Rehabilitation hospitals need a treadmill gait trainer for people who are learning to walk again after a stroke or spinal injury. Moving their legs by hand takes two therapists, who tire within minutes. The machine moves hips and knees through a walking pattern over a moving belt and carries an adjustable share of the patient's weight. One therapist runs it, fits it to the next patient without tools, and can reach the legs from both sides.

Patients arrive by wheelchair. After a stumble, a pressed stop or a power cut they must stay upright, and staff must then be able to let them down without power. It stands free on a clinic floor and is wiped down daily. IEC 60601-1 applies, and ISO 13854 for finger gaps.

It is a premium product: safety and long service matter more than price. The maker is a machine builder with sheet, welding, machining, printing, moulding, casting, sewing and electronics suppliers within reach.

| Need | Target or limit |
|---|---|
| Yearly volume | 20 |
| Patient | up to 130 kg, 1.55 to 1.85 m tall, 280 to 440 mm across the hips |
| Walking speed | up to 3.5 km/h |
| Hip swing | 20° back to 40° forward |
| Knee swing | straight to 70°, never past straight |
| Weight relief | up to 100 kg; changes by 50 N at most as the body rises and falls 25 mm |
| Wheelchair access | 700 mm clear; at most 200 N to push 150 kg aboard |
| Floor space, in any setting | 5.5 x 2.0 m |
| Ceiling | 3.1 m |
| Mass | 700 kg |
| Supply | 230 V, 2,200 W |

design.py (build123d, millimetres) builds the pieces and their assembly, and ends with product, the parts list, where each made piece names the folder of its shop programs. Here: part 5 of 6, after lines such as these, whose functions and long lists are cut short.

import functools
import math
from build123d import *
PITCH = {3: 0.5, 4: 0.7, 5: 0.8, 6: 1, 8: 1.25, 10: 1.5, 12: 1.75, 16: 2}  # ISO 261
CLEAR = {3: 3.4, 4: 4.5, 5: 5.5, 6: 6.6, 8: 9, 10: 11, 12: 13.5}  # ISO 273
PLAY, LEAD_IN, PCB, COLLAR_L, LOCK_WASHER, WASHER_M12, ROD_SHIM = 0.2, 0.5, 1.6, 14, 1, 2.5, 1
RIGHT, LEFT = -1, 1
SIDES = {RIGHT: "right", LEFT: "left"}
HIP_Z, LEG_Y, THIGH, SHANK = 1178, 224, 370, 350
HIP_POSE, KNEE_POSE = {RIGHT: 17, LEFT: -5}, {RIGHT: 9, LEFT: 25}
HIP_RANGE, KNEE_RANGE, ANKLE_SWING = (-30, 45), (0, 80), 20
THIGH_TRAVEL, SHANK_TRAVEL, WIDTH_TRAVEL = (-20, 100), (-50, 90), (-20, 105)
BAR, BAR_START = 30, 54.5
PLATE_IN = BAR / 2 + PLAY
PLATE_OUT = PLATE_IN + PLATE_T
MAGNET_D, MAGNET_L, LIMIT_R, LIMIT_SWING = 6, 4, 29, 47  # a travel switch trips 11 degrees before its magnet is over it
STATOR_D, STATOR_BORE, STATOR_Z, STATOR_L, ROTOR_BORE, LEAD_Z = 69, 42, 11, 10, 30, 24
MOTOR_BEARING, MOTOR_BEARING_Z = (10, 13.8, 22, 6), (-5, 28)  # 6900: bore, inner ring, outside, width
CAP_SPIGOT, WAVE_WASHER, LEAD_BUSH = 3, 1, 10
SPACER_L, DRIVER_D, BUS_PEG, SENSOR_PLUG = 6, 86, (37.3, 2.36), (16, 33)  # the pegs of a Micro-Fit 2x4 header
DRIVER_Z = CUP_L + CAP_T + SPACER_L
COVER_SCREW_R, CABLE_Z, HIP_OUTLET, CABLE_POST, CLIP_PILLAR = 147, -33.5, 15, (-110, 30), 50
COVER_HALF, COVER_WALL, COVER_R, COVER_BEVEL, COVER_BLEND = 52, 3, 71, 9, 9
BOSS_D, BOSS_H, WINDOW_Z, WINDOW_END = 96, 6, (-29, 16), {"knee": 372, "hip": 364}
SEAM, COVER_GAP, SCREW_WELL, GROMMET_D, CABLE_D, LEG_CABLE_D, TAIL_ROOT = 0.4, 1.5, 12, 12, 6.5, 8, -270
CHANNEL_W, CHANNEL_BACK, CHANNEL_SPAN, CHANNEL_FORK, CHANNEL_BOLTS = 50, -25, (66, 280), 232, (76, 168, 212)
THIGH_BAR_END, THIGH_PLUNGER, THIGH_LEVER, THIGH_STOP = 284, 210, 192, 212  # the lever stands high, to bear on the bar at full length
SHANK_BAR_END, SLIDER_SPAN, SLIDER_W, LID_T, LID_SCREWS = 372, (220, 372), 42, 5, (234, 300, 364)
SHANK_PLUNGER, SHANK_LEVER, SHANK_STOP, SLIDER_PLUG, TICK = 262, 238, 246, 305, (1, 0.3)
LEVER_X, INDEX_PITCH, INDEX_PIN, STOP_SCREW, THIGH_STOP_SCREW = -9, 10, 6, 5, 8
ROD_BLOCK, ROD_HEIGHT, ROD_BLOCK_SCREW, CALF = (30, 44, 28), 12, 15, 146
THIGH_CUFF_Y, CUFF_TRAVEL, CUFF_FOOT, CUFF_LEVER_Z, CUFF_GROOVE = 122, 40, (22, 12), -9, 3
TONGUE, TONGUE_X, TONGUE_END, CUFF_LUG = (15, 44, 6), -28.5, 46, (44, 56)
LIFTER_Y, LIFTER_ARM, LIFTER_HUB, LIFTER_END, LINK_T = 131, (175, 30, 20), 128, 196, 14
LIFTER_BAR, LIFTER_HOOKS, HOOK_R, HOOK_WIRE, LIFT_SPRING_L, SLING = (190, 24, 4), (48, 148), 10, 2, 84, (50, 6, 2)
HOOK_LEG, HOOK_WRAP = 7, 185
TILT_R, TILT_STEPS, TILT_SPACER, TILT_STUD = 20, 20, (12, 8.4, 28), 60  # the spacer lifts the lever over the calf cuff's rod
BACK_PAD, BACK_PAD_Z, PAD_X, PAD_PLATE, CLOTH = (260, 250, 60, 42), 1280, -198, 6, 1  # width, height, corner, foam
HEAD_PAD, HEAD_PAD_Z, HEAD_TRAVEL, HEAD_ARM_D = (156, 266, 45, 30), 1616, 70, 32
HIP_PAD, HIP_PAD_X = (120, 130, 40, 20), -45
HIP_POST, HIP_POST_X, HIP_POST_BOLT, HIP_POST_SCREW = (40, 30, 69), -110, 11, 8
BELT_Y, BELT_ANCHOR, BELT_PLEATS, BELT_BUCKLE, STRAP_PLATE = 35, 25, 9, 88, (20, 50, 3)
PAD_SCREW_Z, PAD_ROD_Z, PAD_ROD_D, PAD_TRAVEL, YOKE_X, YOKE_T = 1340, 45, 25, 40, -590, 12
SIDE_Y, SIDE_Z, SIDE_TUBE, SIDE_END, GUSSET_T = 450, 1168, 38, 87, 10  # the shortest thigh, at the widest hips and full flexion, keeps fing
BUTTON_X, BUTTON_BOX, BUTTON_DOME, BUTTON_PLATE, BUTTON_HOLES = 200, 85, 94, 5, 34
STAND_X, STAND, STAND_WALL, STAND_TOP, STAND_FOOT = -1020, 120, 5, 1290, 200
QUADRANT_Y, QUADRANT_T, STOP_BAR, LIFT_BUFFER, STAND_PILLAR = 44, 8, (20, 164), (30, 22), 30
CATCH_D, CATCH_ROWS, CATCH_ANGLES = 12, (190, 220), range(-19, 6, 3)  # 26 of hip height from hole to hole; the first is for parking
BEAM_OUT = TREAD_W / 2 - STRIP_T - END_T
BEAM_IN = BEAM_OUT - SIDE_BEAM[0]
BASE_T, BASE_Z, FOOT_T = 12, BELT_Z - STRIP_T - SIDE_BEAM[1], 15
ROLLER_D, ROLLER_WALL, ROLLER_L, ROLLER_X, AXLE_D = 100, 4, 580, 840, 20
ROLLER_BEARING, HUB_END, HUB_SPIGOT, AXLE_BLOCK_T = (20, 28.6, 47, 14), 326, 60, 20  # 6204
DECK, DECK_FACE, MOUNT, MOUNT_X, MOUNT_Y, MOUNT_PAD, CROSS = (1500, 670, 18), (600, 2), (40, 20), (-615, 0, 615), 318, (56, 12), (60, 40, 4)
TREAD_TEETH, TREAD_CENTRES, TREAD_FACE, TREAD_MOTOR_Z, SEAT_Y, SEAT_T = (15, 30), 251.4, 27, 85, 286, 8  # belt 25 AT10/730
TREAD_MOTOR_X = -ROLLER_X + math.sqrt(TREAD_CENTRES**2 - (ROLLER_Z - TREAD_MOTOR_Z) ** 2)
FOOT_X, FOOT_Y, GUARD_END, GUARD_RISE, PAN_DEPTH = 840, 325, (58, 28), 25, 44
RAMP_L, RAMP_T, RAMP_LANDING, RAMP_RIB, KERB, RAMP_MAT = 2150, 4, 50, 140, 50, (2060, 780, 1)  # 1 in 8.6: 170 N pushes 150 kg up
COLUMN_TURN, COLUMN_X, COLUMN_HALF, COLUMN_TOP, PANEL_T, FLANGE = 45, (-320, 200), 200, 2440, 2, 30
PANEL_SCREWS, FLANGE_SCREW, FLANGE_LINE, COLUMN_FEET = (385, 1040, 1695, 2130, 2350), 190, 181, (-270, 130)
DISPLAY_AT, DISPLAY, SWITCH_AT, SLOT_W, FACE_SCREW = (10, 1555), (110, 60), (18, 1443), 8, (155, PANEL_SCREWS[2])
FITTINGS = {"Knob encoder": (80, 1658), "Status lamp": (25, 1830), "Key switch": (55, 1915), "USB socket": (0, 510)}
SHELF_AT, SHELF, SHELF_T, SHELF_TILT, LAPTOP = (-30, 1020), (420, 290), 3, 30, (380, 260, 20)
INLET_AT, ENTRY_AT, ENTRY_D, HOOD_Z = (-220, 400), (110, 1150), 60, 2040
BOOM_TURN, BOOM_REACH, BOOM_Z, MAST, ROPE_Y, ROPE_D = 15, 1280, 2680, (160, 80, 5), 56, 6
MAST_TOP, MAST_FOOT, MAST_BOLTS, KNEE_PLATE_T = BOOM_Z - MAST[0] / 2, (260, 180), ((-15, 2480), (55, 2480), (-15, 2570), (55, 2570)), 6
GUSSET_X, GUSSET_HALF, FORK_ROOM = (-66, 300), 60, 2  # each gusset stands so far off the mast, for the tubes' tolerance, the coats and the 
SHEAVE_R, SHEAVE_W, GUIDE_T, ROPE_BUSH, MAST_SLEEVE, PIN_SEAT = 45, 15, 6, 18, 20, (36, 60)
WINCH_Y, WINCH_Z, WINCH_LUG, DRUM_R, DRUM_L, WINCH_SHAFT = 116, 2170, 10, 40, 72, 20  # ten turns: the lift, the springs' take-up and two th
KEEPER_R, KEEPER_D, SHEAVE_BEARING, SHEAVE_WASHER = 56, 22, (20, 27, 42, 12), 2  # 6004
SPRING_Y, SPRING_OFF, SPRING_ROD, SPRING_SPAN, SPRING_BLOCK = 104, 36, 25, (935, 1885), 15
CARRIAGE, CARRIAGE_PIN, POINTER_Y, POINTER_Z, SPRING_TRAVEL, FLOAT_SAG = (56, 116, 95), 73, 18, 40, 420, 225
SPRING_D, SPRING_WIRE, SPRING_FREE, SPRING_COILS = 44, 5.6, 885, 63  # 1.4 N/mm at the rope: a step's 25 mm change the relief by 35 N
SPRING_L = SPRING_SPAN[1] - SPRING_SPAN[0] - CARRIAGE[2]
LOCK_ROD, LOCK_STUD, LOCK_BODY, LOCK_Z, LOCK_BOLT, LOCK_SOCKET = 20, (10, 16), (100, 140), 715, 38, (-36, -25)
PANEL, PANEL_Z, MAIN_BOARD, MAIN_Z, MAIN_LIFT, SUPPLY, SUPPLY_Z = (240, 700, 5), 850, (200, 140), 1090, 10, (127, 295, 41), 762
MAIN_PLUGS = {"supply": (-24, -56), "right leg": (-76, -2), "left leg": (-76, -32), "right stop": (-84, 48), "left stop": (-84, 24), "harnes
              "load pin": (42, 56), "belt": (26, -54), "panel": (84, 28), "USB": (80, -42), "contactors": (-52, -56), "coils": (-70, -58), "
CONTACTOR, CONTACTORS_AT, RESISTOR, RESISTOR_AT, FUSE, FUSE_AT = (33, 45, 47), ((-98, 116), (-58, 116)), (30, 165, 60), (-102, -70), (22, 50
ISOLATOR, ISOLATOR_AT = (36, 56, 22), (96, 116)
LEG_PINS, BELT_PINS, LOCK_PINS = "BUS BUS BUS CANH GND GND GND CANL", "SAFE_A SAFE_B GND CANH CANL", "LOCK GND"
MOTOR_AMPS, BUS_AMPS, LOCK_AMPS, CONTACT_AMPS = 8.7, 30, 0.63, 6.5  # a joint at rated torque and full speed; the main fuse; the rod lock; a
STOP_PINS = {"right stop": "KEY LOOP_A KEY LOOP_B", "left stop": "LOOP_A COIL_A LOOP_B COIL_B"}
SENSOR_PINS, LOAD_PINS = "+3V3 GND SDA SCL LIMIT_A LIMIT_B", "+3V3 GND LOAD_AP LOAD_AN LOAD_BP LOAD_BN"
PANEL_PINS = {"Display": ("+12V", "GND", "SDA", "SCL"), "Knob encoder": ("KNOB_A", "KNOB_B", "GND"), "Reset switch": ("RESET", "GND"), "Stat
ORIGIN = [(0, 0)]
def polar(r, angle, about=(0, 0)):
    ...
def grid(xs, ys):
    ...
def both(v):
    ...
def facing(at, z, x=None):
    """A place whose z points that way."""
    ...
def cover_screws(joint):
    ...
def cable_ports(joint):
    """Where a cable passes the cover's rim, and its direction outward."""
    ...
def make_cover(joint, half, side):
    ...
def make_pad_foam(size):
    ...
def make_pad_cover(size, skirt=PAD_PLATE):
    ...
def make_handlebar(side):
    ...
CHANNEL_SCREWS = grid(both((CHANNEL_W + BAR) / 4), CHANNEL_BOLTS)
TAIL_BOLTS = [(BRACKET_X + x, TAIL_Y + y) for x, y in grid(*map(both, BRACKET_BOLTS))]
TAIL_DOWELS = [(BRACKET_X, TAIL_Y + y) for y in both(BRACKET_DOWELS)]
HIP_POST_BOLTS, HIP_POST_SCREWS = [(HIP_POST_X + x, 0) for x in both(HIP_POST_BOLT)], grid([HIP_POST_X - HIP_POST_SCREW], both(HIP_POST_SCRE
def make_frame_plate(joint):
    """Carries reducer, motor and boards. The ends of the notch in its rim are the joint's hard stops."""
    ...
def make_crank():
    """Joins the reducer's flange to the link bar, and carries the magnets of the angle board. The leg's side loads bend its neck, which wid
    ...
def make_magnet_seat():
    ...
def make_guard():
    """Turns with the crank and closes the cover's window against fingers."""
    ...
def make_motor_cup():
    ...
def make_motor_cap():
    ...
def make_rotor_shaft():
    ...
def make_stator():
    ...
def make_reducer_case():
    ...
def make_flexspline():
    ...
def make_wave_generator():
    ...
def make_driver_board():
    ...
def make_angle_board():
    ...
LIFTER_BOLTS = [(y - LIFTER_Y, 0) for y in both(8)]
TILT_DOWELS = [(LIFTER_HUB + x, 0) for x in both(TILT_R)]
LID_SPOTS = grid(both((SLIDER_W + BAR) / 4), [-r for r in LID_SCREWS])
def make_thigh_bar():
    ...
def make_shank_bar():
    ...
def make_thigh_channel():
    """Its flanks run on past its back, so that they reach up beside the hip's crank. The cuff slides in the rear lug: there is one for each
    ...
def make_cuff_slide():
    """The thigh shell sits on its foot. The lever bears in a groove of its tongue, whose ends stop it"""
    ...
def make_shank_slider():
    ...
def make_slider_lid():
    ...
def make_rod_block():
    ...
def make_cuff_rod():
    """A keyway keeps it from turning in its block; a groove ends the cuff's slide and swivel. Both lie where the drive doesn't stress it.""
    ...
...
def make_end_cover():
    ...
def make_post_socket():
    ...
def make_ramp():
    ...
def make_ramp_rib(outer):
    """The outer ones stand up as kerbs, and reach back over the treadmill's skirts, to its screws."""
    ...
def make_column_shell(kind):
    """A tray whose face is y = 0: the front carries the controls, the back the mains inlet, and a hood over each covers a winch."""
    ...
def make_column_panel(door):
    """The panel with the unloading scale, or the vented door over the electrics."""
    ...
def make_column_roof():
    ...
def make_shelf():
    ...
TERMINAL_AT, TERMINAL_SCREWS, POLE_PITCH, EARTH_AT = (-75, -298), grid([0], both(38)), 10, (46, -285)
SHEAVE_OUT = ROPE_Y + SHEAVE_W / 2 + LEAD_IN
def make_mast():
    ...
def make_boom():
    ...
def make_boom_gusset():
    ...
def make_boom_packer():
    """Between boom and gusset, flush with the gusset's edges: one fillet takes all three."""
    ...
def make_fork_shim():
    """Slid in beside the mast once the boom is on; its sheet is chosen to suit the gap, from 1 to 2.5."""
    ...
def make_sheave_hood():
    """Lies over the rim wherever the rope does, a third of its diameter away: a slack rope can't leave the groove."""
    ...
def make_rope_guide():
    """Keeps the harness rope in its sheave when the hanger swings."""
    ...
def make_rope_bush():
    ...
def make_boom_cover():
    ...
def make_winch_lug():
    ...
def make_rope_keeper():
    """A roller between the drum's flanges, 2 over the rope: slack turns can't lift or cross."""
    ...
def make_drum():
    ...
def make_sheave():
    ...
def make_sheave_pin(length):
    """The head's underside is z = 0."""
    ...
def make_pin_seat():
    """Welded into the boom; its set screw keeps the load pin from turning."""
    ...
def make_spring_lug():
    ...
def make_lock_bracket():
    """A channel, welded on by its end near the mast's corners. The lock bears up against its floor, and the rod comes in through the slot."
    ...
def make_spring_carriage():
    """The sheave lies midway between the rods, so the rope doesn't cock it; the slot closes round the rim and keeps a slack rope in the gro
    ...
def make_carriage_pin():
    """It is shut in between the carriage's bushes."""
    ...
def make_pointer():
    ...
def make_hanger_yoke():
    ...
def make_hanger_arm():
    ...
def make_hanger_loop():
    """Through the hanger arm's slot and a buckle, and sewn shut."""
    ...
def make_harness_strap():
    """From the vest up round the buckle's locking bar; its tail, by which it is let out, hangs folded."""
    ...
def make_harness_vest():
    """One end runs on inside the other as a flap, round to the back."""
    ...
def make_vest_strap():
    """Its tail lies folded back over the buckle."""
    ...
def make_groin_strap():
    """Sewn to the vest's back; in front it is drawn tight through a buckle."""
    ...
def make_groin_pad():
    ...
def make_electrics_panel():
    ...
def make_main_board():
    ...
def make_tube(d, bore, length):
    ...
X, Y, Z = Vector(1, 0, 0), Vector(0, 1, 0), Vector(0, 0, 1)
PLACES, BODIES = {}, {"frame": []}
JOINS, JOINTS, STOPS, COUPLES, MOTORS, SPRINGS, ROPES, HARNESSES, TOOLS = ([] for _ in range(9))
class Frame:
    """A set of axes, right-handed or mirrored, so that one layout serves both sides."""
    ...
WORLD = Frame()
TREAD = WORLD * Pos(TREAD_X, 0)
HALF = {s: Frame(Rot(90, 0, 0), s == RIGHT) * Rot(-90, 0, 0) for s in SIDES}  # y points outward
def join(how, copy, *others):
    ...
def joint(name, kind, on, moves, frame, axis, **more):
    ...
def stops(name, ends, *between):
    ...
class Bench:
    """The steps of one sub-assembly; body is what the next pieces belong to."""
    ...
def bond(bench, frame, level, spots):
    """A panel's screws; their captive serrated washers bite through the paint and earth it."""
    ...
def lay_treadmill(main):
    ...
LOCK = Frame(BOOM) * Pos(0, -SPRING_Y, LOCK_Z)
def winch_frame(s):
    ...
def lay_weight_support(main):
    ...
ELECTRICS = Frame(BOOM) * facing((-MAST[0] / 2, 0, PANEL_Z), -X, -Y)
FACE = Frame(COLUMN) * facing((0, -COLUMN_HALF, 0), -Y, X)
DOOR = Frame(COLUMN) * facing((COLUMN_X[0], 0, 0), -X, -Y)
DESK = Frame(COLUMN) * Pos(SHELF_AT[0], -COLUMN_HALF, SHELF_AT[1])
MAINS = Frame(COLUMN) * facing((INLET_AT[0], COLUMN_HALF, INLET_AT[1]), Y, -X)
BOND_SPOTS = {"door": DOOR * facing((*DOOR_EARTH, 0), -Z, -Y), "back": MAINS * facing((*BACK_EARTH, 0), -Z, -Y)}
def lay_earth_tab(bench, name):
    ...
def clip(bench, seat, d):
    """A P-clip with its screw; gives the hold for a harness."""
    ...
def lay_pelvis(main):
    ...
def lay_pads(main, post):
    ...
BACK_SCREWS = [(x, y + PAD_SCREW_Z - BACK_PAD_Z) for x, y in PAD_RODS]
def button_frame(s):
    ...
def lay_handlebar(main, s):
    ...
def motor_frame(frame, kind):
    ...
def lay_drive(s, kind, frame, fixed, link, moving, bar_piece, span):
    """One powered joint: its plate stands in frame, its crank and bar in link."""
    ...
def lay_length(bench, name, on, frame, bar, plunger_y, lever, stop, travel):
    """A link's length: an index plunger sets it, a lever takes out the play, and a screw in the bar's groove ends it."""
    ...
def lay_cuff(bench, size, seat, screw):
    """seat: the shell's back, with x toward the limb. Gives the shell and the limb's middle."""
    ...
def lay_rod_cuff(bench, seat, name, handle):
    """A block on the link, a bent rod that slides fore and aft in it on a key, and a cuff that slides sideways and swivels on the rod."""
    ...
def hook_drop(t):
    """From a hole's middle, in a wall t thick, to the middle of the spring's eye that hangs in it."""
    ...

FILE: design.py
def lay_foot_lifter(bench, shank):
    root = shank * Pos(0, -LIFTER_Y)
    arm = bench.put("Lifter arm", root, X)
    bench.fit("Cap screw M6x45", shank, "-X", -BAR / 2, LIFTER_BOLTS)
    join("press", arm, *bench.fit("Dowel 4x12", root, "-Z", 8 - LIFTER_ARM[2] / 2, TILT_DOWELS))  # they stand 4 into the link's ring of holes
    hub = root * Pos(LIFTER_HUB, 0, -(LIFTER_ARM[2] + LINK_T) / 2)
    link = bench.put("Lifter link", hub, -Z, 20, across="z")
    join("press", link, *bench.fit("Dowel 4x12", hub, "+X", LIFTER_END - LIFTER_HUB - 8.5, [(LIFTER_PIN, 0)]))
    tilt = root * Pos(LIFTER_HUB, 0, LIFTER_ARM[2] / 2)
    bench.put("Tilt spacer", tilt, travel=20)
    bench.put("Tilt lever", tilt * Pos(0, 0, TILT_SPACER[2] - TILT_STUD) * Rot(0, 0, 60), travel=75)
    _, height, t = LIFTER_BAR
    end = hub * facing((LIFTER_END - LIFTER_HUB + t / 2, 0, 0), X, -Z)
    bar = bench.put("Lifter bar", end, across="z")
    bench.put("Short lever", end * Pos(0, 0, t / 2 - 16) * Rot(0, 0, 70), travel=20)
    eye = HOOK_EDGE - height / 2 - hook_drop(t)
    low, strap = eye - LIFT_SPRING_L - hook_drop(SLING[2] + 1), Bench(f"{bench.body} sling", bench.body)
    sling = strap.put("Foot sling", end * Pos(sum(LIFTER_HOOKS) / 2, low), across="x")
    eyelets = [strap.put("Sling eyelet", end * facing((x, low, 0), X), travel=15) for x in LIFTER_HOOKS]
    join("crimp", sling, *eyelets)
    springs = [bench.hook("Lift spring", end * facing((x, eye, 0), Y, Z), HOOK_WRAP - 75) for x in LIFTER_HOOKS]
    bench.take(strap, "threaded")
    for spring, eyelet in zip(springs, eyelets):
        join("linked", spring, bar, eyelet)


def lay_leg(main, s):
    side = SIDES[s]
    hip = Frame(Pos(0, s * LEG_Y, HIP_Z) * Rot(90, 0, 0), s == LEFT)
    thigh = hip * Rot(0, 0, HIP_POSE[s])
    knee = thigh * Pos(0, -THIGH)
    shank = knee * Rot(0, 0, -KNEE_POSE[s])
    upper, thigh_bar, hip_driver = lay_drive(s, "hip", hip, f"{side} hip unit", thigh, f"{side} upper thigh", "Thigh bar", [a - HIP_POSE[s] for a in HIP_RANGE])
    upper.put("Hip pad post", hip * Pos(0, 0, PLATE_IN - HIP_POST[2] / 2), -Z)
    upper.fit("Cap screw M8x25", hip, "+Z", PLATE_OUT, HIP_POST_BOLTS)
    upper.fit("Clip pillar", hip, "-Z", PLATE_IN, [CABLE_POST], 60)
    ports = [clip(upper, hip * facing((*CABLE_POST, PLATE_IN - CLIP_PILLAR), -Z, X), LEG_CABLE_D)]
    main.take(upper, hip.way(Z), 120)
    bracket = f"Hip bracket-{len(PLACES['Hip plate'])}"
    join("press", bracket, *main.fit("Dowel 6x24", hip, "+Z", PLATE_OUT - 24, TAIL_DOWELS, body=upper.body))
    main.fit("Cap screw M8x25", hip, "+Z", PLATE_OUT, TAIL_BOLTS, body=upper.body)

    lower, shank_bar, knee_driver = lay_drive(s, "knee", knee, f"{side} thigh", shank, f"{side} shank", "Shank bar", [a - KNEE_POSE[s] for a in KNEE_RANGE])
    lower.put("Thigh channel", knee, -X, 130, across="x")
    lower.fit("Cap screw M5x50", knee, "-Z", CHANNEL_BACK, CHANNEL_SCREWS)
    lower.body = f"{side} shank"
    lay_foot_lifter(lower, shank)
    lower.body = f"{side} lower shank"
    slider = lower.put("Shank slider", shank, across="x")
    join("press", slider, *lower.fit("Cover plug", shank, "+Z", PLATE_OUT, [(0, -SLIDER_PLUG)], 20))
    lower.put("Slider lid", shank * Pos(0, 0, -PLATE_IN - LID_T), -Z, across="x")
    lower.fit("Button screw M3x10", shank, "-Z", -PLATE_IN - LID_T, LID_SPOTS)
    stop = lower.fit("Cap screw M5x10", shank, "-Z", -PLATE_IN - LID_T, [(0, -SHANK_STOP)])[0]
    lever = lower.put("Short lever", shank * Pos(LEVER_X, -SHANK_LEVER, BAR / 2) * Rot(0, 0, 120), travel=20)
    lay_length(lower, f"{side} shank", f"{side} shank", shank, shank_bar, -SHANK_PLUNGER, lever, stop, SHANK_TRAVEL)
    shell, at = lay_rod_cuff(lower, shank * Pos(0, -SHANK, PLATE_OUT), f"{side} ankle", 60)  # the foot itself hangs in the sprung sling
    TOOLS.append({"on": shell, "at": at, "payload_kg": 8})  # shank and foot of a 130 kg patient
    lower.body = f"{side} shank"
    lay_rod_cuff(lower, shank * Pos(0, -CALF, BAR / 2), f"{side} calf", 215)
    main.take(lower, Vector(knee.way(-Y)), 155, knee.way(Z * 100))
    main.body = f"{side} thigh"
    main.fit("Wide washer M8", knee, "-Z", CHANNEL_BACK, [(0, THIGH_STOP)], 20)
    stop = main.fit("Cap screw M8x16", knee, "-Z", CHANNEL_BACK - 2, [(0, THIGH_STOP)])[0]
    lay_length(main, f"{side} thigh", f"{side} upper thigh", knee, thigh_bar, THIGH_PLUNGER, f"Long lever-{len(PLACES['Hip plate'])}", stop, THIGH_TRAVEL)

    for kind, piece, frame, body in (("hip", "Hip", hip, f"{side} hip unit"), ("knee", "Thigh", knee, f"{side} thigh")):
        main.body = body
        outer = main.put(f"{piece} cover outer {side}", frame, travel=110, across="z")
        main.fit("Cap screw M4x8", frame, "+Z", PLATE_OUT + 2.5, cover_screws(kind), 40)
        join("press", outer, *main.fit("Cover plug", frame, "+Z", COVER_HALF, cover_screws(kind)[:1], 20))
        for at, way in cable_ports(kind):
            seat = frame * facing((*at, CABLE_Z), polar(1, way), Z) * Pos(0, 0, -COVER_WALL / 2)
            ports.append({"by": main.put("Cable grommet", seat, -X, 20), "at": seat.point(0, 0, 0), "along": seat.way(Z)})
    main.put("Long lever", knee * Pos(LEVER_X, THIGH_LEVER, BAR / 2) * Rot(0, 0, 165))
    main.body = "frame"
    return hip, knee, hip_driver, knee_driver, ports


def close_leg(main, s, hip, knee):
    side = SIDES[s]
    for kind, piece, frame, body in (("knee", "Thigh", knee, f"{side} thigh"), ("hip", "Hip", hip, f"{side} hip unit")):
        main.body = body
        main.lead(f"{piece} cover inner {side}", frame, -Z * 75, Vector(polar(500, -HIP_POSE[s])) if kind == "knee" else Y * 300, across="z")
        main.fit("Cap screw M4x8", frame, "-Z", PLATE_IN - 2.5, cover_screws(kind), 80)
    face, bench = hip * facing((0, 0, PLATE_IN - HIP_POST[2] - PAD_PLATE), -Z, X), Bench(f"{side} hip pad", main.body)
    plate, foam, cloth = (bench.put(f"Hip pad {piece}", face * Pos(x, 0), travel=30) for piece, x in (("plate", 0), ("foam", HIP_PAD_X), ("cover", HIP_PAD_X)))
    join("glue", foam, plate, cloth)
    main.take(bench, Vector(face.way(Z)), 30, Z * 400)
    main.fit("Sunk screw M6x20", face, "+Z", 0, HIP_POST_SCREWS)
    main.body = "frame"


def lay_cuff_slide(main, s, knee):
    thigh, name, middle = f"{SIDES[s]} thigh", f"{SIDES[s]} thigh cuff", knee * Pos(0, THIGH_CUFF_Y)
    slide = main.put("Cuff slide", middle, -Z, TONGUE_END + COVER_HALF + BOSS_H, body=name)
    lever = main.put("Cuff lever", middle * facing((TONGUE_X - TONGUE[0] / 2 + CUFF_GROOVE, 0, CUFF_LEVER_Z), -X, Z), travel=30, body=thigh)
    joint(name, "slide", thigh, name, middle, -Z, range=[0, CUFF_TRAVEL], holds_by=[lever, slide])
    stops(name, (0, CUFF_TRAVEL), lever, slide)


def lay_thigh_cuff(main, s, knee):
    main.body = f"{SIDES[s]} thigh cuff"
    shell, at = lay_cuff(main, "thigh", knee * facing((0, THIGH_CUFF_Y, CHANNEL_BACK - CUFF_FOOT[1]), Y, -Z), "Sunk screw M5x20")
    TOOLS.append({"on": shell, "at": at, "payload_kg": 13})  # thigh of a 130 kg patient
    main.body = "frame"


def lay_door(main):
    bench = Bench("door", "frame")
    bench.put("Column door", DOOR * Pos(0, BASE_Z))
    lay_earth_tab(bench, "door")
    main.take(bench, DOOR.way(Z), 60)
    bond(main, DOOR, 0, grid(both(FLANGE_LINE), PANEL_SCREWS))


def lay_out():
    main = Bench("trainer", "frame")
    lay_treadmill(main)
    lay_weight_support(main)
    clips, post = lay_pelvis(main)
    legs = {s: lay_leg(main, s) for s in SIDES}
    for s in SIDES:
        lay_handlebar(main, s)
    wire_trainer(legs, clips, main.steps[-1]["put"][0])
    for s in SIDES:
        close_leg(main, s, *legs[s][:2])
    for lay, s in grid((lay_cuff_slide, lay_thigh_cuff), SIDES):
        lay(main, s, legs[s][1])
    lay_pads(main, post)
    lay_door(main)
    return main.steps


def gait():
    stride = [(26, 5), (8, 14), (-14, 10), (10, 62)]  # hip and knee at heel strike, stance, push-off and swing
    show = [{"move": {"harness winch": 640, "pelvis height": -8}, "seconds": 1.5}]
    for k in range(8):
        move = {"belt": 260 * (k + 1)}
        for s, phase in ((RIGHT, k), (LEFT, k + 2)):
            hip, knee = stride[phase % len(stride)]
            move |= {f"{SIDES[s]} hip": hip - HIP_POSE[s], f"{SIDES[s]} knee": knee - KNEE_POSE[s]}
        show.append({"move": move, "seconds": 0.55, "steady": True})
    return show


def copies(piece, shape):
    return [spot * shape for spot in PLACES[piece]]


def thread(d, start, end, spots=ORIGIN, male=False, pitch=None):
    return [{"male": male, "d": d, "pitch": pitch or PITCH[d], "from": [*p, start], "to": [*p, end]} for p in spots]


def hub_thread(d, z, bore, hub):
    return [{"male": False, "d": d, "pitch": PITCH[d], "from": [hub / 2, 0, z], "to": [bore / 2, 0, z]}]


# ================================================================ wiring
COLOURS = "red", "black", "white", "yellow", "green", "blue"
MAIN_TOP = ELECTRICS * Pos(0, MAIN_Z - PANEL_Z, PANEL[2] + MAIN_LIFT + PCB)
BACK_WALL = Frame(COLUMN) * facing((0, COLUMN_HALF - PANEL_T, 0), -Y, X)
LOOM_X = -95
LENGTHS = {  # free lengths between holds
    "phases": 60, "right hip sensor": 170, "right knee sensor": 160, "left hip sensor": 205, "left knee sensor": 135,
    "right leg plug": 235, "left leg plug": 235, "right stop plug": 200, "left stop plug": 200, "right leg entry": 335, "left leg entry": 425, "right stop entry": 345, "left stop entry": 420,
    "leg span": 685, "leg width": 350, "hip inlet": 36.5, "hip post": 90, "hip outlet": 186, "hip loop": 430, "knee inlet": 18.5,
    "stop span": 690, "stop beam": 203, "stop corner": 290, "stop arm": 203, "stop box": 165,
    "mains": 260, "supply mains": 165, "earth": 158, "base earth": 370, "fuse": 91, "supply return": 150, "fuse out": 90, "door earth": 300, "back earth": 165,
    "first contactor": 128, "last contactor": 110, "link": 65, "coil A": 75, "coil B": 65, "resistor": 290,
    "belt block": 265, "belt port": 440, "base": 252, "rib": 84, "belt power": 205, "belt plug": 215, "belt edge": 274, "belt drop": 325, "belt control": 175, "lock plug": 210, "lock": 245,
    "load pin plug": 235, "mast": 324, "mast top": 314, "load pin": 380, "winch plug": 230, "harness winch": 365, "pelvis winch": 280,
    "panel plug": 315, "USB plug": 105, "USB isolator": 365, "USB coupler": 310, "laptop": 900, "charger": 1400,
}
TIES, TIE_SEATS = {}, {
    "Base plate-1": {f"base {k}": WORLD * facing((x, y, BASE_Z - BASE_T), -Z, polar(1, BOOM_TURN)) for k, (x, y) in enumerate(((-1290, -287), (-1050, -223), (-810, -159), (-730, -138)))},
    "Mast-1": {f"mast {z}": Frame(BOOM) * facing((-MAST[0] / 2, 0, z), -X, Z) for z in (330, 1330, 1650, 1970, 2280)},
    "Electrics panel-1": {f"edge {k}": ELECTRICS * facing((102, y, PANEL[2]), Z, Y) for k, y in enumerate((40, -230))},
    "Column front-1": {f"front {z}": FACE * facing((LOOM_X, z, -PANEL_T), -Z, Y) for z in (760, 1280, 1390, 1470, 1605, 1780, 1865)},
    "Column back-1": {name: BACK_WALL * Pos(40, 1190 - 35 * k) for k, name in enumerate(("right stop", "left stop", "right leg", "left leg"))},
}


def lay_ties(bench, host):
    for name, seat in TIE_SEATS[host].items():
        TIES[name] = bench.put("Tie mount", seat, travel=15), seat
        join("glue", host, TIES[name][0])


def ties(d, *names, **more):
    return {name: {"tie": TIES[name][0], "at": TIES[name][1].point(0, 0, 5 + d / 2), "along": TIES[name][1].way(X), **more} for name in names}


def socket(copy, by, frame, at, out, row=X, **more):
    return {"on": copy, "by": by, "at": frame.point(*at), "out": frame.way(out), "row": frame.way(row), **more}


def main_plug(name, **more):
    return {"board": "Main board-1", "ref": f"J{list(MAIN_PLUGS).index(name) + 1}", "keyed": "by its label", **more}


def over_plug(name, dx, dy, z):
    return MAIN_TOP.point(MAIN_PLUGS[name][0] + dx, MAIN_PLUGS[name][1] + dy, z)


def bus_cable(start, end, pins, plus, amps, d):
    """Power cores, which share the current, round a screened twisted pair for CAN; the screen's drain goes to GND at the start."""
    nets = pins.split()
    count = nets.count("GND")
    cores = {"BUS": (plus, "brown", amps / count), "GND": ("GND", "blue", amps / count), "CANH": ("CANH", "white 0.25 mm2", 0.05), "CANL": ("CANL", "green 0.25 mm2", 0.05)}
    return {"kind": f"{len(nets)}x0.75 hybrid robot cable with a screened twisted pair", "d": d, "from": start, "to": end,
            "cores": [[cores[net][0], str(k), str(k), *cores[net][1:]] for k, net in enumerate(nets, 1)]}


def harness(name, after, ends, runs, holds=None, **lists):
    HARNESSES.append({"name": name.capitalize(), "after": after, "ends": ends, "holds": holds or {}, "runs": runs, **lists})

def wire_drive(name, kind, frame, stator, driver, sensor, after):
    axis = motor_frame(frame, kind)
    ends = {"motor": socket(stator, "lead", axis, (0, STATOR_D / 2 - 2.5, LEAD_Z), Y, pitch=2.4), "driver": {"board": driver, "ref": "J3", "fitted_in_place": True}}
    harness(f"{name} phases", after, ends, [{"via": ["motor", LENGTHS["phases"], axis.point(0, 52, LEAD_Z), axis.point(0, 62, 35), "driver"], "cover": "braid"}],
            wires=[[net, f"motor.{k}", f"driver.{k}", f"AWG18 silicone {COLOURS[k - 1]}", 9] for k, net in enumerate("UVW", 1)])
    ends = {"sensor": {"board": sensor, "ref": "J1"}, "driver": {"board": driver, "ref": "J4"}}
    middle = frame.point(*polar(COVER_SCREW_R, {"knee": 55, "hip": 172}[kind]), CABLE_Z - 8)
    near = axis.point(SENSOR_PLUG[0] * (-1 if frame.mirrored else 1) + {"knee": -10, "hip": 10}[kind], SENSOR_PLUG[1] + 8, DRIVER_Z + 15)
    harness(f"{name} sensor", after, ends, [{"via": ["sensor", LENGTHS[f"{name} sensor"], middle, near, "driver"], "cover": "twisted"}],
            wires=[[net, f"sensor.{k}", f"driver.{k}", f"AWG28 {COLOURS[k - 1]}", 0.03] for k, net in enumerate(SENSOR_PINS.split(), 1)])


def way_out(name, s, z):
    """From the main board, along the column's back wall and through its grommet, to the stand. It is tied to that wall on the bench, and plugged in as the wall goes on."""
    grommet = Frame(COLUMN).point(COLUMN_X[1], ENTRY_AT[0] + 10 * s, ENTRY_AT[1] + z)
    return ["main", LENGTHS[f"{name} plug"], over_plug(name, -35, 10, 55), over_plug(name, -85, 30, 10), name, LENGTHS[f"{name} entry"], grommet, HALF[s].point(STAND_X - 90, 85, ENTRY_AT[1] + 2 * z + 20), "stand"]


def wire_side(s, leg, clips, after):
    side, half = SIDES[s], HALF[s]
    hip, knee, hip_driver, knee_driver, (post, hip_in, hip_out, knee_in) = leg
    ahead, behind = ("J1", "J2")[::-s]
    name = f"{side} leg"
    ends = {"main": main_plug(name, after="Main board-1", amps=CONTACT_AMPS), "hip": {"board": hip_driver, "ref": behind, "keyed": "either socket takes it", "amps": CONTACT_AMPS}}
    run = [*way_out(name, s, -10), LENGTHS["leg span"], half.point(-850, 110, 1150), half.point(-520, 105, 1130), "beam",
           LENGTHS["leg width"], half.point(-420, 250, 1060), half.point(-360, 230, 1010), "cover", LENGTHS["hip inlet"], "hip"]
    harness(name, after, ends, [run], {**ties(LEG_CABLE_D, name, after=TIES[name][0]), "stand": clips[0], "beam": clips[2], "cover": hip_in},
            cables=[bus_cable("main", "hip", LEG_PINS, f"{side.upper()}_LEG>BUS", 2 * MOTOR_AMPS, LEG_CABLE_D)])

    ends = {"hip": {"board": hip_driver, "ref": ahead, "keyed": "either socket takes it"}, "knee": {"board": knee_driver, "ref": ahead}}
    run = ["hip", LENGTHS["hip post"], "post", LENGTHS["hip outlet"], hip.point(-50, 34, -43), hip.point(20, 12, -43), "outlet",
           LENGTHS["hip loop"], hip.point(140, 30, CABLE_Z), hip.point(195, -20, CABLE_Z), "inlet", LENGTHS["knee inlet"], "knee"]
    harness(f"{side} knee", after, ends, [run], {"post": post, "outlet": hip_out, "inlet": knee_in}, cables=[bus_cable("hip", "knee", LEG_PINS, "BUS", MOTOR_AMPS, LEG_CABLE_D)])

    name, number = f"{side} stop", list(SIDES).index(s) + 1
    ends = {"main": main_plug(name, after="Main board-1"), "stop": socket(f"Stop box-{number}", "mould", button_frame(s), (-BUTTON_BOX / 2 - 18, 0, 17), -X, Y)}  # through the gland to screw terminals
    arm = {f"arm {k}": {"tie": f"Side arm-{number}", "at": half.point(x, SIDE_Y, SIDE_Z + (SIDE_TUBE + CABLE_D) / 2), "along": [1, 0, 0]} for k, x in enumerate((-220, -20))}
    run = [*way_out(name, s, 10), LENGTHS["stop span"], half.point(-850, 110, 1190), half.point(-520, 110, 1200), "beam", LENGTHS["stop beam"], "corner",
           LENGTHS["stop corner"], half.point(-400, SIDE_Y + 5, 1220), "arm 0", LENGTHS["stop arm"], "arm 1", LENGTHS["stop box"], "stop"]
    cores = [[net, str(k), str(k), COLOURS[k], 0.3] for k, net in enumerate(STOP_PINS[name].split(), 1)]
    harness(name, after, ends, [run], {**ties(CABLE_D, name, after=TIES[name][0]), "stand": clips[1], "beam": clips[3], "corner": clips[4], **arm}, cables=[{"kind": "4x0.34 robot cable", "d": CABLE_D, "from": "main", "to": "stop", "cores": cores}])


def wire_drive_bus(after):
    """The two contactors in series, their coils, and the braking resistor."""
    units = {f"Contactor-{k}": ELECTRICS * Pos(*at, PANEL[2]) for k, at in enumerate(CONTACTORS_AT, 1)}
    (last, first), links = ([socket(copy, "ferrule", frame, (0, y, CONTACTOR[2]), Z) for copy, frame in units.items()] for y in (10, -10))
    red = "6 mm2 silicone red"
    runs = [["main", LENGTHS[f"{end} contactor"], end] for end in ("first", "last")]
    harness("contactors", after, {"main": main_plug("contactors"), "first": first, "last": last}, runs, wires=[["+48V", "main.2", "first.1", red, BUS_AMPS], ["BUS", "main.1", "last.1", red, BUS_AMPS]])
    harness("contactor link", after, dict(zip("ab", links)), [["a", LENGTHS["link"], "b"]], wires=[["MIDDLE", "a.1", "b.1", red, BUS_AMPS]])
    ends = {channel: socket(copy, "lead", frame, (0, CONTACTOR[1] / 2, 30), Y, pitch=3) for channel, (copy, frame) in zip("AB", units.items())}
    wires = [[f"{net}_{channel}", f"main.{2 * k + pin}", f"{channel}.{pin}", f"AWG22 {COLOURS[pin - 1]}", 0.25] for k, channel in enumerate("AB") for pin, net in enumerate(("COIL", "SINK"), 1)]
    harness("coils", after, {"main": main_plug("coils"), **ends}, [["main", LENGTHS[f"coil {channel}"], channel] for channel in "AB"], wires=wires)
    ends = {"main": main_plug("resistor"), "resistor": socket("Brake resistor-1", "lead", ELECTRICS * Pos(*RESISTOR_AT, PANEL[2]), (0, RESISTOR[1] / 2, 48), Y, pitch=4)}
    harness("braking", after, ends, [["main", LENGTHS["resistor"], over_plug("resistor", 0, -40, 60), ELECTRICS.point(-10, 95, 80), ELECTRICS.point(-80, 60, 65), "resistor"]],
            wires=[[net, f"main.{k}", f"resistor.{k}", "AWG16 silicone white", 11] for k, net in enumerate(("RESISTOR", "DUMP"), 1)])


def wire_mains(after):
    block_top, supply = ELECTRICS * Pos(*TERMINAL_AT, PANEL[2] + 34), ELECTRICS * Pos(0, SUPPLY_Z - PANEL_Z, PANEL[2])
    rows = [socket("Terminal block-1", "ferrule", block_top, (0, y, 0), Z, pitch=POLE_PITCH) for y in (-22, -7, 22)]  # poles 1, 2 and 3 are L, N and PE
    mains = ("L", "brown"), ("N", "blue"), ("PE", "green-yellow")
    three = lambda start, end, amps: [[net, f"{start}.{k}", f"{end}.{k}", f"1.5 mm2 600 V {colour}", amps * (k < 3)] for k, (net, colour) in enumerate(mains, 1)]
    ends = {"inlet": socket("Mains inlet-1", "spade 6.3", MAINS, (0, 0, -60), -Z, pitch=10), "block": rows[1], "stud": socket("Earth screw-2", "ring M5", Frame(COLUMN), (*BASE_EARTH, BASE_Z + LOCK_WASHER), -Y, Z)}
    runs = [{"via": ["inlet", LENGTHS["mains"], block_top.point(0, -30, 70), "block"], "cover": "sleeve"}, ["inlet", LENGTHS["base earth"], Frame(COLUMN).point(BASE_EARTH[0], 50, 250), "stud"]]
    harness("mains", after, ends, runs, wires=[*three("inlet", "block", 10), ["PE", "inlet.3", "stud.1", "1.5 mm2 600 V green-yellow"]])
    ends = {"block": rows[2], "supply": socket("Power supply-1", "ferrule", supply, (-30, 12 - SUPPLY[1] / 2, SUPPLY[2]), Z, pitch=10)}
    harness("supply mains", after, ends, [{"via": ["block", LENGTHS["supply mains"], block_top.point(20, 50, 75), "supply"], "cover": "sleeve"}], wires=three("block", "supply", 6))
    ends = {"block": socket("Terminal block-1", "ferrule", block_top, (POLE_PITCH, 7, 0), Z), "stud": socket("Earth screw-1", "ring M5", ELECTRICS, (*EARTH_AT, PANEL[2] + LOCK_WASHER), -X, Z)}
    harness("earth", "Earth screw-1", ends, [["block", LENGTHS["earth"], block_top.point(40, 0, 35), "stud"]], wires=[["PE", "block.3", "stud.1", "2.5 mm2 600 V green-yellow"]])
    minus, plus = (socket("Power supply-1", "ferrule", supply, (x, SUPPLY[1] / 2 - 12, SUPPLY[2]), Z) for x in (5, FUSE_AT[0]))
    line, load = (socket("Main fuse-1", "ferrule", ELECTRICS * Pos(*FUSE_AT, PANEL[2]), (0, y, FUSE[2]), Z) for y in both(15))
    harness("fuse", after, {"supply": plus, "fuse": line}, [["supply", LENGTHS["fuse"], "fuse"]], wires=[["SUPPLY", "supply.1", "fuse.1", "6 mm2 silicone red", BUS_AMPS]])
    harness("drive supply", after, {"main": main_plug("supply"), "supply": minus, "fuse": load},
            [["main", LENGTHS["supply return"], "supply"], ["main", LENGTHS["fuse out"], "fuse"]],
            wires=[["GND", "supply.1", "main.1", "6 mm2 silicone black", BUS_AMPS], ["+48V", "fuse.1", "main.2", "6 mm2 silicone red", BUS_AMPS]])
    for name, screw, tab in (("door", "Earth screw-3", "Earth tab-2"), ("back", "Earth screw-4", "Earth tab-1")):
        stud = Frame(COLUMN) * Pos(*BOND_STUDS[name], BASE_Z + LOCK_WASHER)
        ends = {"stud": socket(screw, "ring M5", stud, (0, 0, 0), Y, Z), "tab": socket(tab, "spade 6.3", BOND_SPOTS[name], (10 - TAB_T / 2, 0, PANEL_T + LOCK_WASHER + 12), Z, Y)}
        harness(f"{name} earth", after, ends, [["stud", LENGTHS[f"{name} earth"], stud.point(0, 70, 65), "tab"]], wires=[["PE", "stud.1", "tab.1", "1.5 mm2 600 V green-yellow"]])
    wire_drive_bus(after)

    servo = TREAD * facing((TREAD_MOTOR_X, SEAT_Y, TREAD_MOTOR_Z), Y, X)
    ends = {"block": rows[0], "main": main_plug("belt"), "power": socket("Belt motor-1", "M12 power", servo, (18, 0, -302), -Z), "control": socket("Belt motor-1", "M12 5", servo, (-18, 0, -302), -Z)}
    ends |= {"lock plug": main_plug("lock"), "lock": socket("Rod lock-1", "M12 4", LOCK, (-LOCK_BODY[0] / 2 - 12, *LOCK_SOCKET), -X, Y)}
    port = Frame(BOOM).point(*BASE_PORT, BASE_Z)
    runs = [["block", LENGTHS["belt block"], block_top.point(15, -80, 45), "mast 330", LENGTHS["belt port"], Frame(BOOM).point(-170, 20, 170), port, Frame(BOOM).point(-130, 10, 45), "base 0",
             LENGTHS["base"], "base 1", LENGTHS["base"], "base 2", LENGTHS["rib"], "base 3", LENGTHS["belt power"], "power"],
            ["main", LENGTHS["belt plug"], over_plug("belt", 25, -40, 60), "edge 0", LENGTHS["belt edge"], "edge 1", LENGTHS["belt drop"], "mast 330"], ["base 3", LENGTHS["belt control"], "control"],
            ["lock plug", LENGTHS["lock plug"], over_plug("lock", 12, -40, 55), "edge 0"], ["edge 0", LENGTHS["lock"], ELECTRICS.point(130, -100, 65), "lock"]]
    power = {"kind": "3x1.5 cable", "d": 7.1, "from": "block", "to": "power", "cores": [[net, str(k), str(k), colour, 4 * (k < 3)] for k, (net, colour) in enumerate(mains, 1)]}
    control = {"kind": "5x0.25 screened cable with a twisted pair", "d": CABLE_D, "from": "main", "to": "control", "cores": [[net, str(k), str(k), COLOURS[k - 1], 0.05] for k, net in enumerate(BELT_PINS.split(), 1)]}
    lock = {"kind": "2x0.34 cable", "d": 4, "from": "lock plug", "to": "lock", "cores": [[net, str(k), str(2 * k - 1), COLOURS[k - 1], LOCK_AMPS] for k, net in enumerate(LOCK_PINS.split(), 1)]}
    harness("belt", after, ends, runs, ties(12, "mast 330") | ties(12, *TIE_SEATS["Base plate-1"], after=TIES["base 3"][0]) | ties(10, "edge 0") | ties(CABLE_D, "edge 1"), cables=[power, control, lock])


def wire_column(after):
    load = Frame(BOOM) * Pos(0, -SHEAVE_OUT - 10, BOOM_Z - 30)
    ends = {"amplifier": main_plug("load pin"), "load pin": socket("Load pin-1", "M12 8", load, (0, 0, 0), -Z)}
    runs = [["amplifier", LENGTHS["load pin plug"], over_plug("load pin", -5, 45, 50), "mast 1330", LENGTHS["mast"], "mast 1650", LENGTHS["mast"], "mast 1970", LENGTHS["mast top"], "mast 2280",
             LENGTHS["load pin"], Frame(BOOM).point(-70, -70, COLUMN_TOP), "load pin"]]
    cables = [{"kind": "6x0.14 screened cable", "d": 5, "from": "amplifier", "to": "load pin", "cores": [[net, str(k), str(k), COLOURS[k - 1], 0.02] for k, net in enumerate(LOAD_PINS.split(), 1)]}]
    for k, (s, name) in enumerate(((RIGHT, "harness winch"), (LEFT, "pelvis winch")), 1):
        ends |= {f"{name} plug": main_plug(name), name: socket(f"Winch motor-{k}", "M17", winch_frame(s), (0, 0, -84 - WINCH_LUG / 2), -Z, keyed="by its length")}
        runs += [[f"{name} plug", LENGTHS["winch plug"], over_plug(name, 0, 45, 55), "mast 1330"], ["mast 1970", LENGTHS[name], winch_frame(s).point(-20, -45, -165), name]]
        cables.append(bus_cable(f"{name} plug", name, "BUS GND CANH CANL", name.upper().replace(" ", "_"), 5, CABLE_D))
    harness("mast", after, ends, runs, ties(13, "mast 1330", "mast 1650", "mast 1970") | ties(5, "mast 2280"), cables=cables)

    parts = {"Reset switch": (SWITCH_AT, 3.9, 15), "Display": (DISPLAY_AT, DISPLAY[0] / 2, 12), **{name: (FITTINGS[name], 8, 20) for name in ("Knob encoder", "Status lamp", "Key switch")}}
    stations = list(TIE_SEATS["Column front-1"])[1:]
    ends, wires = {"main": main_plug("panel")}, []
    runs = [{"via": ["main", LENGTHS["panel plug"], over_plug("panel", 40, 10, 40), stations[0]], "cover": "braid"}]
    for (name, ((x, z), half, deep)), below, station in zip(parts.items(), stations, stations[1:]):
        ends[name] = socket(f"{name}-1", "solder", FACE, (x - half, z, -deep), -X, Y, pitch=2.5)
        runs.append([below, round(math.dist(*[TIES[t][1].point(0, 0, 0) for t in (below, station)])) + 2, station, round(x - half - LOOM_X + 35), name])
    ends["Display"] = socket("Display-1", "solder", FACE * Pos(*DISPLAY_AT), (8 - DISPLAY[0] / 2, -DISPLAY[1] / 2, -12), -Y, pitch=2.5)  # on its lower edge, clear of the springs
    for pin, (name, k, net) in enumerate(((name, k, net) for name, nets in PANEL_PINS.items() for k, net in enumerate(nets)), 1):
        wires.append([net, f"main.{pin}", f"{name}.{k + 1}", f"AWG24 {COLOURS[k]}", 0.6 if name == "Key switch" else 0.1])
    harness("panel", "Laptop-1", ends, runs, ties(6, *stations), wires=wires)  # while the scale panel is still off

    coupler, usb = FACE * Pos(*FITTINGS["USB socket"]), [{"kind": "USB cable", "d": 4, "from": "a", "to": "b", "amps": 0.1}]
    host, device = (socket("USB isolator-1", by, ELECTRICS * Pos(*ISOLATOR_AT, PANEL[2]), (0, y, ISOLATOR[2]), Z) for by, y in zip(("USB-B", "USB-A"), both(15)))
    harness("isolated USB", after, {"a": main_plug("USB"), "b": device}, [["a", LENGTHS["USB plug"], "b"]], cables=usb)
    harness("inner USB", after, {"a": host, "b": socket("USB socket-1", "USB-C", coupler, (0, 0, -26), -Z)},
            [["a", LENGTHS["USB isolator"], ELECTRICS.point(150, 80, 90), "front 760", LENGTHS["USB coupler"], coupler.point(-25, 40, -75), "b"]], ties(4, "front 760"), cables=usb)
    laptop = DESK * Rot(SHELF_TILT, 0, 0)
    harness("laptop USB", after, {"a": socket("USB socket-1", "USB-C", coupler, (0, 0, 6), Z), "b": socket("Laptop-1", "USB-C", laptop, (LAPTOP[0] / 2, -60, 12), X, Y)},
            [["a", LENGTHS["laptop"], coupler.point(10, -70, 70), coupler.point(70, -130, 60), coupler.point(130, 120, 50), coupler.point(225, 420, 55), "b"]], cables=usb)
    ends = {"a": socket("Laptop-1", "barrel", laptop, (-LAPTOP[0] / 2, -60, 12), -X, Y), "b": {"by": "open", "at": coupler.point(-40, 6 - FITTINGS["USB socket"][1], 120), "out": coupler.way(X)}}
    harness("laptop charger", after, ends, [["a", LENGTHS["charger"], coupler.point(-260, 380, 55), coupler.point(-100, 290, 45), coupler.point(60, 130, 30), coupler.point(110, -250, 90), "b"]],
            cables=[{"kind": "charger cable", "d": 4, "from": "a", "to": "b", "amps": 3}])


def wire_trainer(legs, clips, after):
    """Push-on edge strip goes onto the cut edges of electrics panel and column roof first"""
    wire_mains(after)
    wire_column(after)
    for s in SIDES:
        wire_side(s, legs[s], clips[s], after)


if __name__ == "__main__":
    order = lay_out()
    assembly = Compound(children=[
        *copies("Base plate", make_base_plate()),  # Base plate
        *copies("Base rib", make_base_rib()),  # Base rib
        *copies("Cross rib", make_cross_rib()),  # Cross rib
        *copies("Mount pad", make_mount_pad()),  # Mount pad
        *copies("Side beam", make_side_beam()),  # Side beam
        *copies("Cross member", make_cross_member()),  # Cross member
        *copies("Foot bar", make_flat(80, 2 * BEAM_OUT, BASE_T, 10, 16, grid([0], both(FOOT_Y)))),  # Foot bar
        *copies("Axle fork", make_axle_fork()),  # Axle fork
        *copies("Motor seat", make_motor_seat()),  # Motor seat
        *copies("Drive guard", make_drive_guard()),  # Drive guard
        *copies("Drive guard end", make_flat(*GUARD_END, PANEL_T, 2)),  # Drive guard end
        *copies("Belt pan", make_belt_pan()),  # Belt pan
        *copies("Deck", make_deck()),  # Deck
        *copies("Deck face", make_flat(DECK[0], *DECK_FACE, 5)),  # Deck face
        *copies("Roller tube", make_roller_tube()),  # Roller tube
        *copies("Roller hub", make_roller_hub()),  # Roller hub
        *copies("Roller axle", make_roller_axle()),  # Roller axle
        *copies("Roller sleeve", make_tube(26, AXLE_D + 2 * PLAY, 2 * (HUB_END - ROLLER_BEARING[3]))),  # Roller sleeve
        *copies("Axle spacer", make_tube(26, AXLE_D + 2 * PLAY, BEAM_IN - AXLE_BLOCK_T - HUB_END)),  # Axle spacer
        *copies("End cover", make_end_cover()),  # End cover
        *copies("Side strip left", make_side_strip(LEFT)),  # Side strip left
        *copies("Side strip right", make_side_strip(RIGHT)),  # Side strip right
        *copies("Post socket", make_post_socket()),  # Post socket
        *copies("Ramp", make_ramp()),  # Ramp
        *copies("Ramp side", make_ramp_rib(True)),  # Ramp side
        *copies("Ramp rib", make_ramp_rib(False)),  # Ramp rib
        *copies("Ramp tread", make_flat(*RAMP_MAT, 20)),  # Ramp tread
        *copies("Mast foot", make_flat(*MAST_FOOT, FOOT_T, 12, CLEAR[12], MAST_FOOT_BOLTS)),  # Mast foot
        *copies("Mast", make_mast()),  # Mast
        *copies("Spring lug", make_spring_lug()),  # Spring lug
        *copies("Lock bracket", make_lock_bracket()),  # Lock bracket
        *copies("Winch lug", make_winch_lug()),  # Winch lug
        *copies("Boom", make_boom()),  # Boom
        *copies("Pin seat", make_pin_seat()),  # Pin seat
        *copies("Mast sleeve", make_tube(MAST_SLEEVE, 14, MAST[1])),  # Mast sleeve
        *copies("Boom gusset", make_boom_gusset()),  # Boom gusset
        *copies("Boom packer", make_boom_packer()),  # Boom packer
        *copies("Fork shim", make_fork_shim()),  # Fork shim
        *copies("Sheave hood", make_sheave_hood()),  # Sheave hood
        *copies("Rope guide", make_rope_guide()),  # Rope guide
        *copies("Rope bush", make_rope_bush()),  # Rope bush
        *copies("Boom cover", make_boom_cover()),  # Boom cover
        *copies("Spring carriage", make_spring_carriage()),  # Spring carriage
        *copies("Spring rod", make_tapped_rod(SPRING_ROD, SPRING_SPAN[1] - SPRING_SPAN[0] - ROD_SHIM, 10)),  # Spring rod
        *copies("Spring sleeve", make_tube(32, SPRING_ROD + 1, SPRING_L - SPRING_TRAVEL)),  # Spring sleeve
        *copies("Relief spring", make_tube(SPRING_D, SPRING_D - 2 * SPRING_WIRE, SPRING_L)),  # Relief spring
        *copies("Float spring", make_tube(SPRING_D, SPRING_D - 2 * SPRING_WIRE, SPRING_L - FLOAT_SAG)),  # Float spring
        *copies("Sheave", make_sheave()),  # Sheave
        *copies("Carriage pin", make_carriage_pin()),  # Carriage pin
        *copies("Boom pin", make_sheave_pin(SHEAVE_OUT + MAST[1] / 2)),  # Boom pin
        *copies("Sheave spacer", make_tube(26, AXLE_D + 2 * PLAY, FORK_ROOM + KNEE_PLATE_T)),  # Sheave spacer
        *copies("Drum", make_drum()),  # Drum
        *copies("Rope keeper", make_rope_keeper()),  # Rope keeper
        *copies("Pointer", make_pointer()),  # Pointer
        *copies("Hanger yoke", make_hanger_yoke()),  # Hanger yoke
        *copies("Hanger arm", make_hanger_arm()),  # Hanger arm
        *copies("Hanger loop", make_hanger_loop()),  # Hanger loop
        *copies("Harness strap", make_harness_strap()),  # Harness strap
        *copies("Harness vest", make_harness_vest()),  # Harness vest
        *copies("Vest strap", make_vest_strap()),  # Vest strap
        *copies("Groin strap", make_groin_strap()),  # Groin strap
        *copies("Groin pad", make_groin_pad()),  # Groin pad
        *copies("Electrics panel", make_electrics_panel()),  # Electrics panel
        *copies("Column front", make_column_shell("front")),  # Column front
        *copies("Column back", make_column_shell("back")),  # Column back
        *copies("Winch hood", make_column_shell("hood")),  # Winch hood
        *copies("Scale panel", make_column_panel(False)),  # Scale panel
        *copies("Column door", make_column_panel(True)),  # Column door
        *copies("Column roof", make_column_roof()),  # Column roof
        *copies("Shelf", make_shelf()),  # Shelf
        *copies("Stand foot", make_flat(STAND_FOOT, STAND_FOOT, FOOT_T, 12, CLEAR[12], STAND_BOLTS)),  # Stand foot
        *copies("Stand", make_stand()),  # Stand
        *copies("Stand cap", make_flat(STAND - 6, STAND - 6, PANEL_T, 8)),  # Stand cap
        *copies("Stop quadrant", make_stop_quadrant()),  # Stop quadrant
        *copies("Stop bar", make_tube(STOP_BAR[0], 0, STOP_BAR[1])),  # Stop bar
        *copies("Catch rod", make_tube(CATCH_D, 0, STOP_BAR[1])),  # Catch rod
        *copies("Pivot pin", make_pivot_pin()),  # Pivot pin
        *copies("Parallel arm", make_parallel_arm()),  # Parallel arm
        *copies("Cheek", make_cheek()),  # Cheek
        *copies("Crossbeam", make_crossbeam()),  # Crossbeam
        *copies("Back post", make_back_post()),  # Back post
        *copies("Rope block", make_rope_block()),  # Rope block
        *copies("Hip bracket", make_hip_bracket()),  # Hip bracket
        *copies("Pad rod", make_tapped_rod(PAD_ROD_D, PAD_X - YOKE_X, 6)),  # Pad rod
        *copies("Pad guide", make_pad_guide()),  # Pad guide
        *copies("Pad yoke", make_pad_yoke()),  # Pad yoke
        *copies("Back pad plate", make_pad_plate(BACK_PAD, BACK_SCREWS, BELT_SCREWS)),  # Back pad plate

        *copies("Back pad foam", make_pad_foam(BACK_PAD)),  # Back pad foam
        *copies("Back pad cover", make_pad_cover(BACK_PAD)),  # Back pad cover
        *copies("Back strap", make_back_strap()),  # Back strap
        *copies("Strap plate", make_flat(*STRAP_PLATE, 3, CLEAR[5], STRAP_SCREWS)),  # Strap plate
        *copies("Head pad arm", make_head_arm()),  # Head pad arm
        *copies("Head pad plate", make_pad_plate(HEAD_PAD, HEAD_SCREWS)),  # Head pad plate
        *copies("Head pad foam", make_pad_foam(HEAD_PAD)),  # Head pad foam
        *copies("Head pad cover", make_pad_cover(HEAD_PAD)),  # Head pad cover
        *copies("Hip pad post", make_hip_post()),  # Hip pad post
        *copies("Hip pad plate", make_hip_pad_plate()),  # Hip pad plate
        *copies("Hip pad foam", make_pad_foam(HIP_PAD)),  # Hip pad foam
        *copies("Hip pad cover", make_pad_cover(HIP_PAD, 0)),  # Hip pad cover
        *copies("Side gusset", make_side_gusset()),  # Side gusset
        *copies("Corner block", make_corner_block()),  # Corner block
        *copies("Side arm", make_side_arm()),  # Side arm
        *copies("Handlebar left", make_handlebar(LEFT)),  # Handlebar left
        *copies("Handlebar right", make_handlebar(RIGHT)),  # Handlebar right
        *copies("Arm core", make_arm_core()),  # Arm core
        *copies("Handlebar core", make_handle_core()),  # Handlebar core
        *copies("Handlebar plug", make_handle_plug()),  # Handlebar plug
        *copies("Button sleeve", make_button_sleeve()),  # Button sleeve
        *copies("Button plate", make_button_plate()),  # Button plate
        *copies("Hip plate", make_frame_plate("hip")),  # Hip plate
        *copies("Knee plate", make_frame_plate("knee")),  # Knee plate
        *copies("Crank", make_crank()),  # Crank
        *copies("Magnet seat", make_magnet_seat()),  # Magnet seat
        *copies("Guard ring", make_guard()),  # Guard ring
        *copies("Motor cup", make_motor_cup()),  # Motor cup
        *copies("Motor cap", make_motor_cap()),  # Motor cap
        *copies("Rotor shaft", make_rotor_shaft()),  # Rotor shaft
        *copies("Thigh bar", make_thigh_bar()),  # Thigh bar
        *copies("Shank bar", make_shank_bar()),  # Shank bar
        *copies("Thigh channel", make_thigh_channel()),  # Thigh channel
        *copies("Shank slider", make_shank_slider()),  # Shank slider
        *copies("Slider lid", make_slider_lid()),  # Slider lid
        *copies("Rod block", make_rod_block()),  # Rod block
        *copies("Cuff rod", make_cuff_rod()),  # Cuff rod
        *copies("Cuff block", make_cuff_block()),  # Cuff block
        *copies("Cuff slide", make_cuff_slide()),  # Cuff slide
        *copies("Calf shell", make_cuff_shell("calf")),  # Calf shell
        *copies("Calf wrap", make_cuff_wrap("calf")),  # Calf wrap
        *copies("Calf strap", make_cuff_strap("calf")),  # Calf strap
        *copies("Thigh shell", make_cuff_shell("thigh")),  # Thigh shell
        *copies("Thigh wrap", make_cuff_wrap("thigh")),  # Thigh wrap
        *copies("Thigh strap", make_cuff_strap("thigh")),  # Thigh strap
        *copies("Lifter arm", make_lifter_arm()),  # Lifter arm
        *copies("Lifter link", make_lifter_link()),  # Lifter link
        *copies("Tilt spacer", make_tube(*TILT_SPACER)),  # Tilt spacer
        *copies("Lifter bar", make_lifter_bar()),  # Lifter bar
        *copies("Foot sling", make_foot_sling()),  # Foot sling
        *copies("Thigh cover outer left", make_cover("knee", "outer", LEFT)),  # Thigh cover outer left
        *copies("Thigh cover outer right", make_cover("knee", "outer", RIGHT)),  # Thigh cover outer right
        *copies("Thigh cover inner left", make_cover("knee", "inner", LEFT)),  # Thigh cover inner left
        *copies("Thigh cover inner right", make_cover("knee", "inner", RIGHT)),  # Thigh cover inner right
        *copies("Hip cover outer left", make_cover("hip", "outer", LEFT)),  # Hip cover outer left
        *copies("Hip cover outer right", make_cover("hip", "outer", RIGHT)),  # Hip cover outer right
        *copies("Hip cover inner left", make_cover("hip", "inner", LEFT)),  # Hip cover inner left
        *copies("Hip cover inner right", make_cover("hip", "inner", RIGHT)),  # Hip cover inner right
        *copies("Driver board", make_driver_board()),  # Driver board
        *copies("Angle board", make_angle_board()),  # Angle board
        *copies("Main board", make_main_board()),  # Main board
        *copies("Stator", make_stator()),  # Stator
        *copies("Rotor", make_tube(STATOR_BORE - 1, ROTOR_BORE, STATOR_L + 2)),  # Rotor
        *copies("Reducer case", make_reducer_case()),  # Reducer case
        *copies("Flexspline", make_flexspline()),  # Flexspline
        *copies("Wave generator", make_wave_generator()),  # Wave generator
        *copies("Motor bearing outer", make_tube(MOTOR_BEARING[2], MOTOR_BEARING[1] + 0.1, MOTOR_BEARING[3])),  # Motor bearing outer
        *copies("Motor bearing inner", make_tube(MOTOR_BEARING[1], MOTOR_BEARING[0], MOTOR_BEARING[3])),  # Motor bearing inner
        *copies("Roller bearing outer", make_tube(ROLLER_BEARING[2], ROLLER_BEARING[1] + 0.1, ROLLER_BEARING[3])),  # Roller bearing outer
        *copies("Roller bearing inner", make_tube(ROLLER_BEARING[1], ROLLER_BEARING[0], ROLLER_BEARING[3])),  # Roller bearing inner
        *copies("Sheave bearing outer", make_tube(SHEAVE_BEARING[2], SHEAVE_BEARING[1] + 0.1, SHEAVE_BEARING[3])),  # Sheave bearing outer
        *copies("Sheave bearing inner", make_tube(SHEAVE_BEARING[1], SHEAVE_BEARING[0], SHEAVE_BEARING[3])),  # Sheave bearing inner
        *copies("Limit magnet", make_tube(MAGNET_D, 0, MAGNET_L)),  # Limit magnet
        *copies("Encoder magnet", make_tube(MAGNET_D, 0, MAGNET_L)),  # Encoder magnet
        *copies("Wave washer", make_tube(MOTOR_BEARING[2] + 0.08, MOTOR_BEARING[2] - 4, WAVE_WASHER)),  # Wave washer
        *copies("Lead bush", make_tube(LEAD_BUSH + 0.1, LEAD_BUSH - 1.6, 7)),  # Lead bush
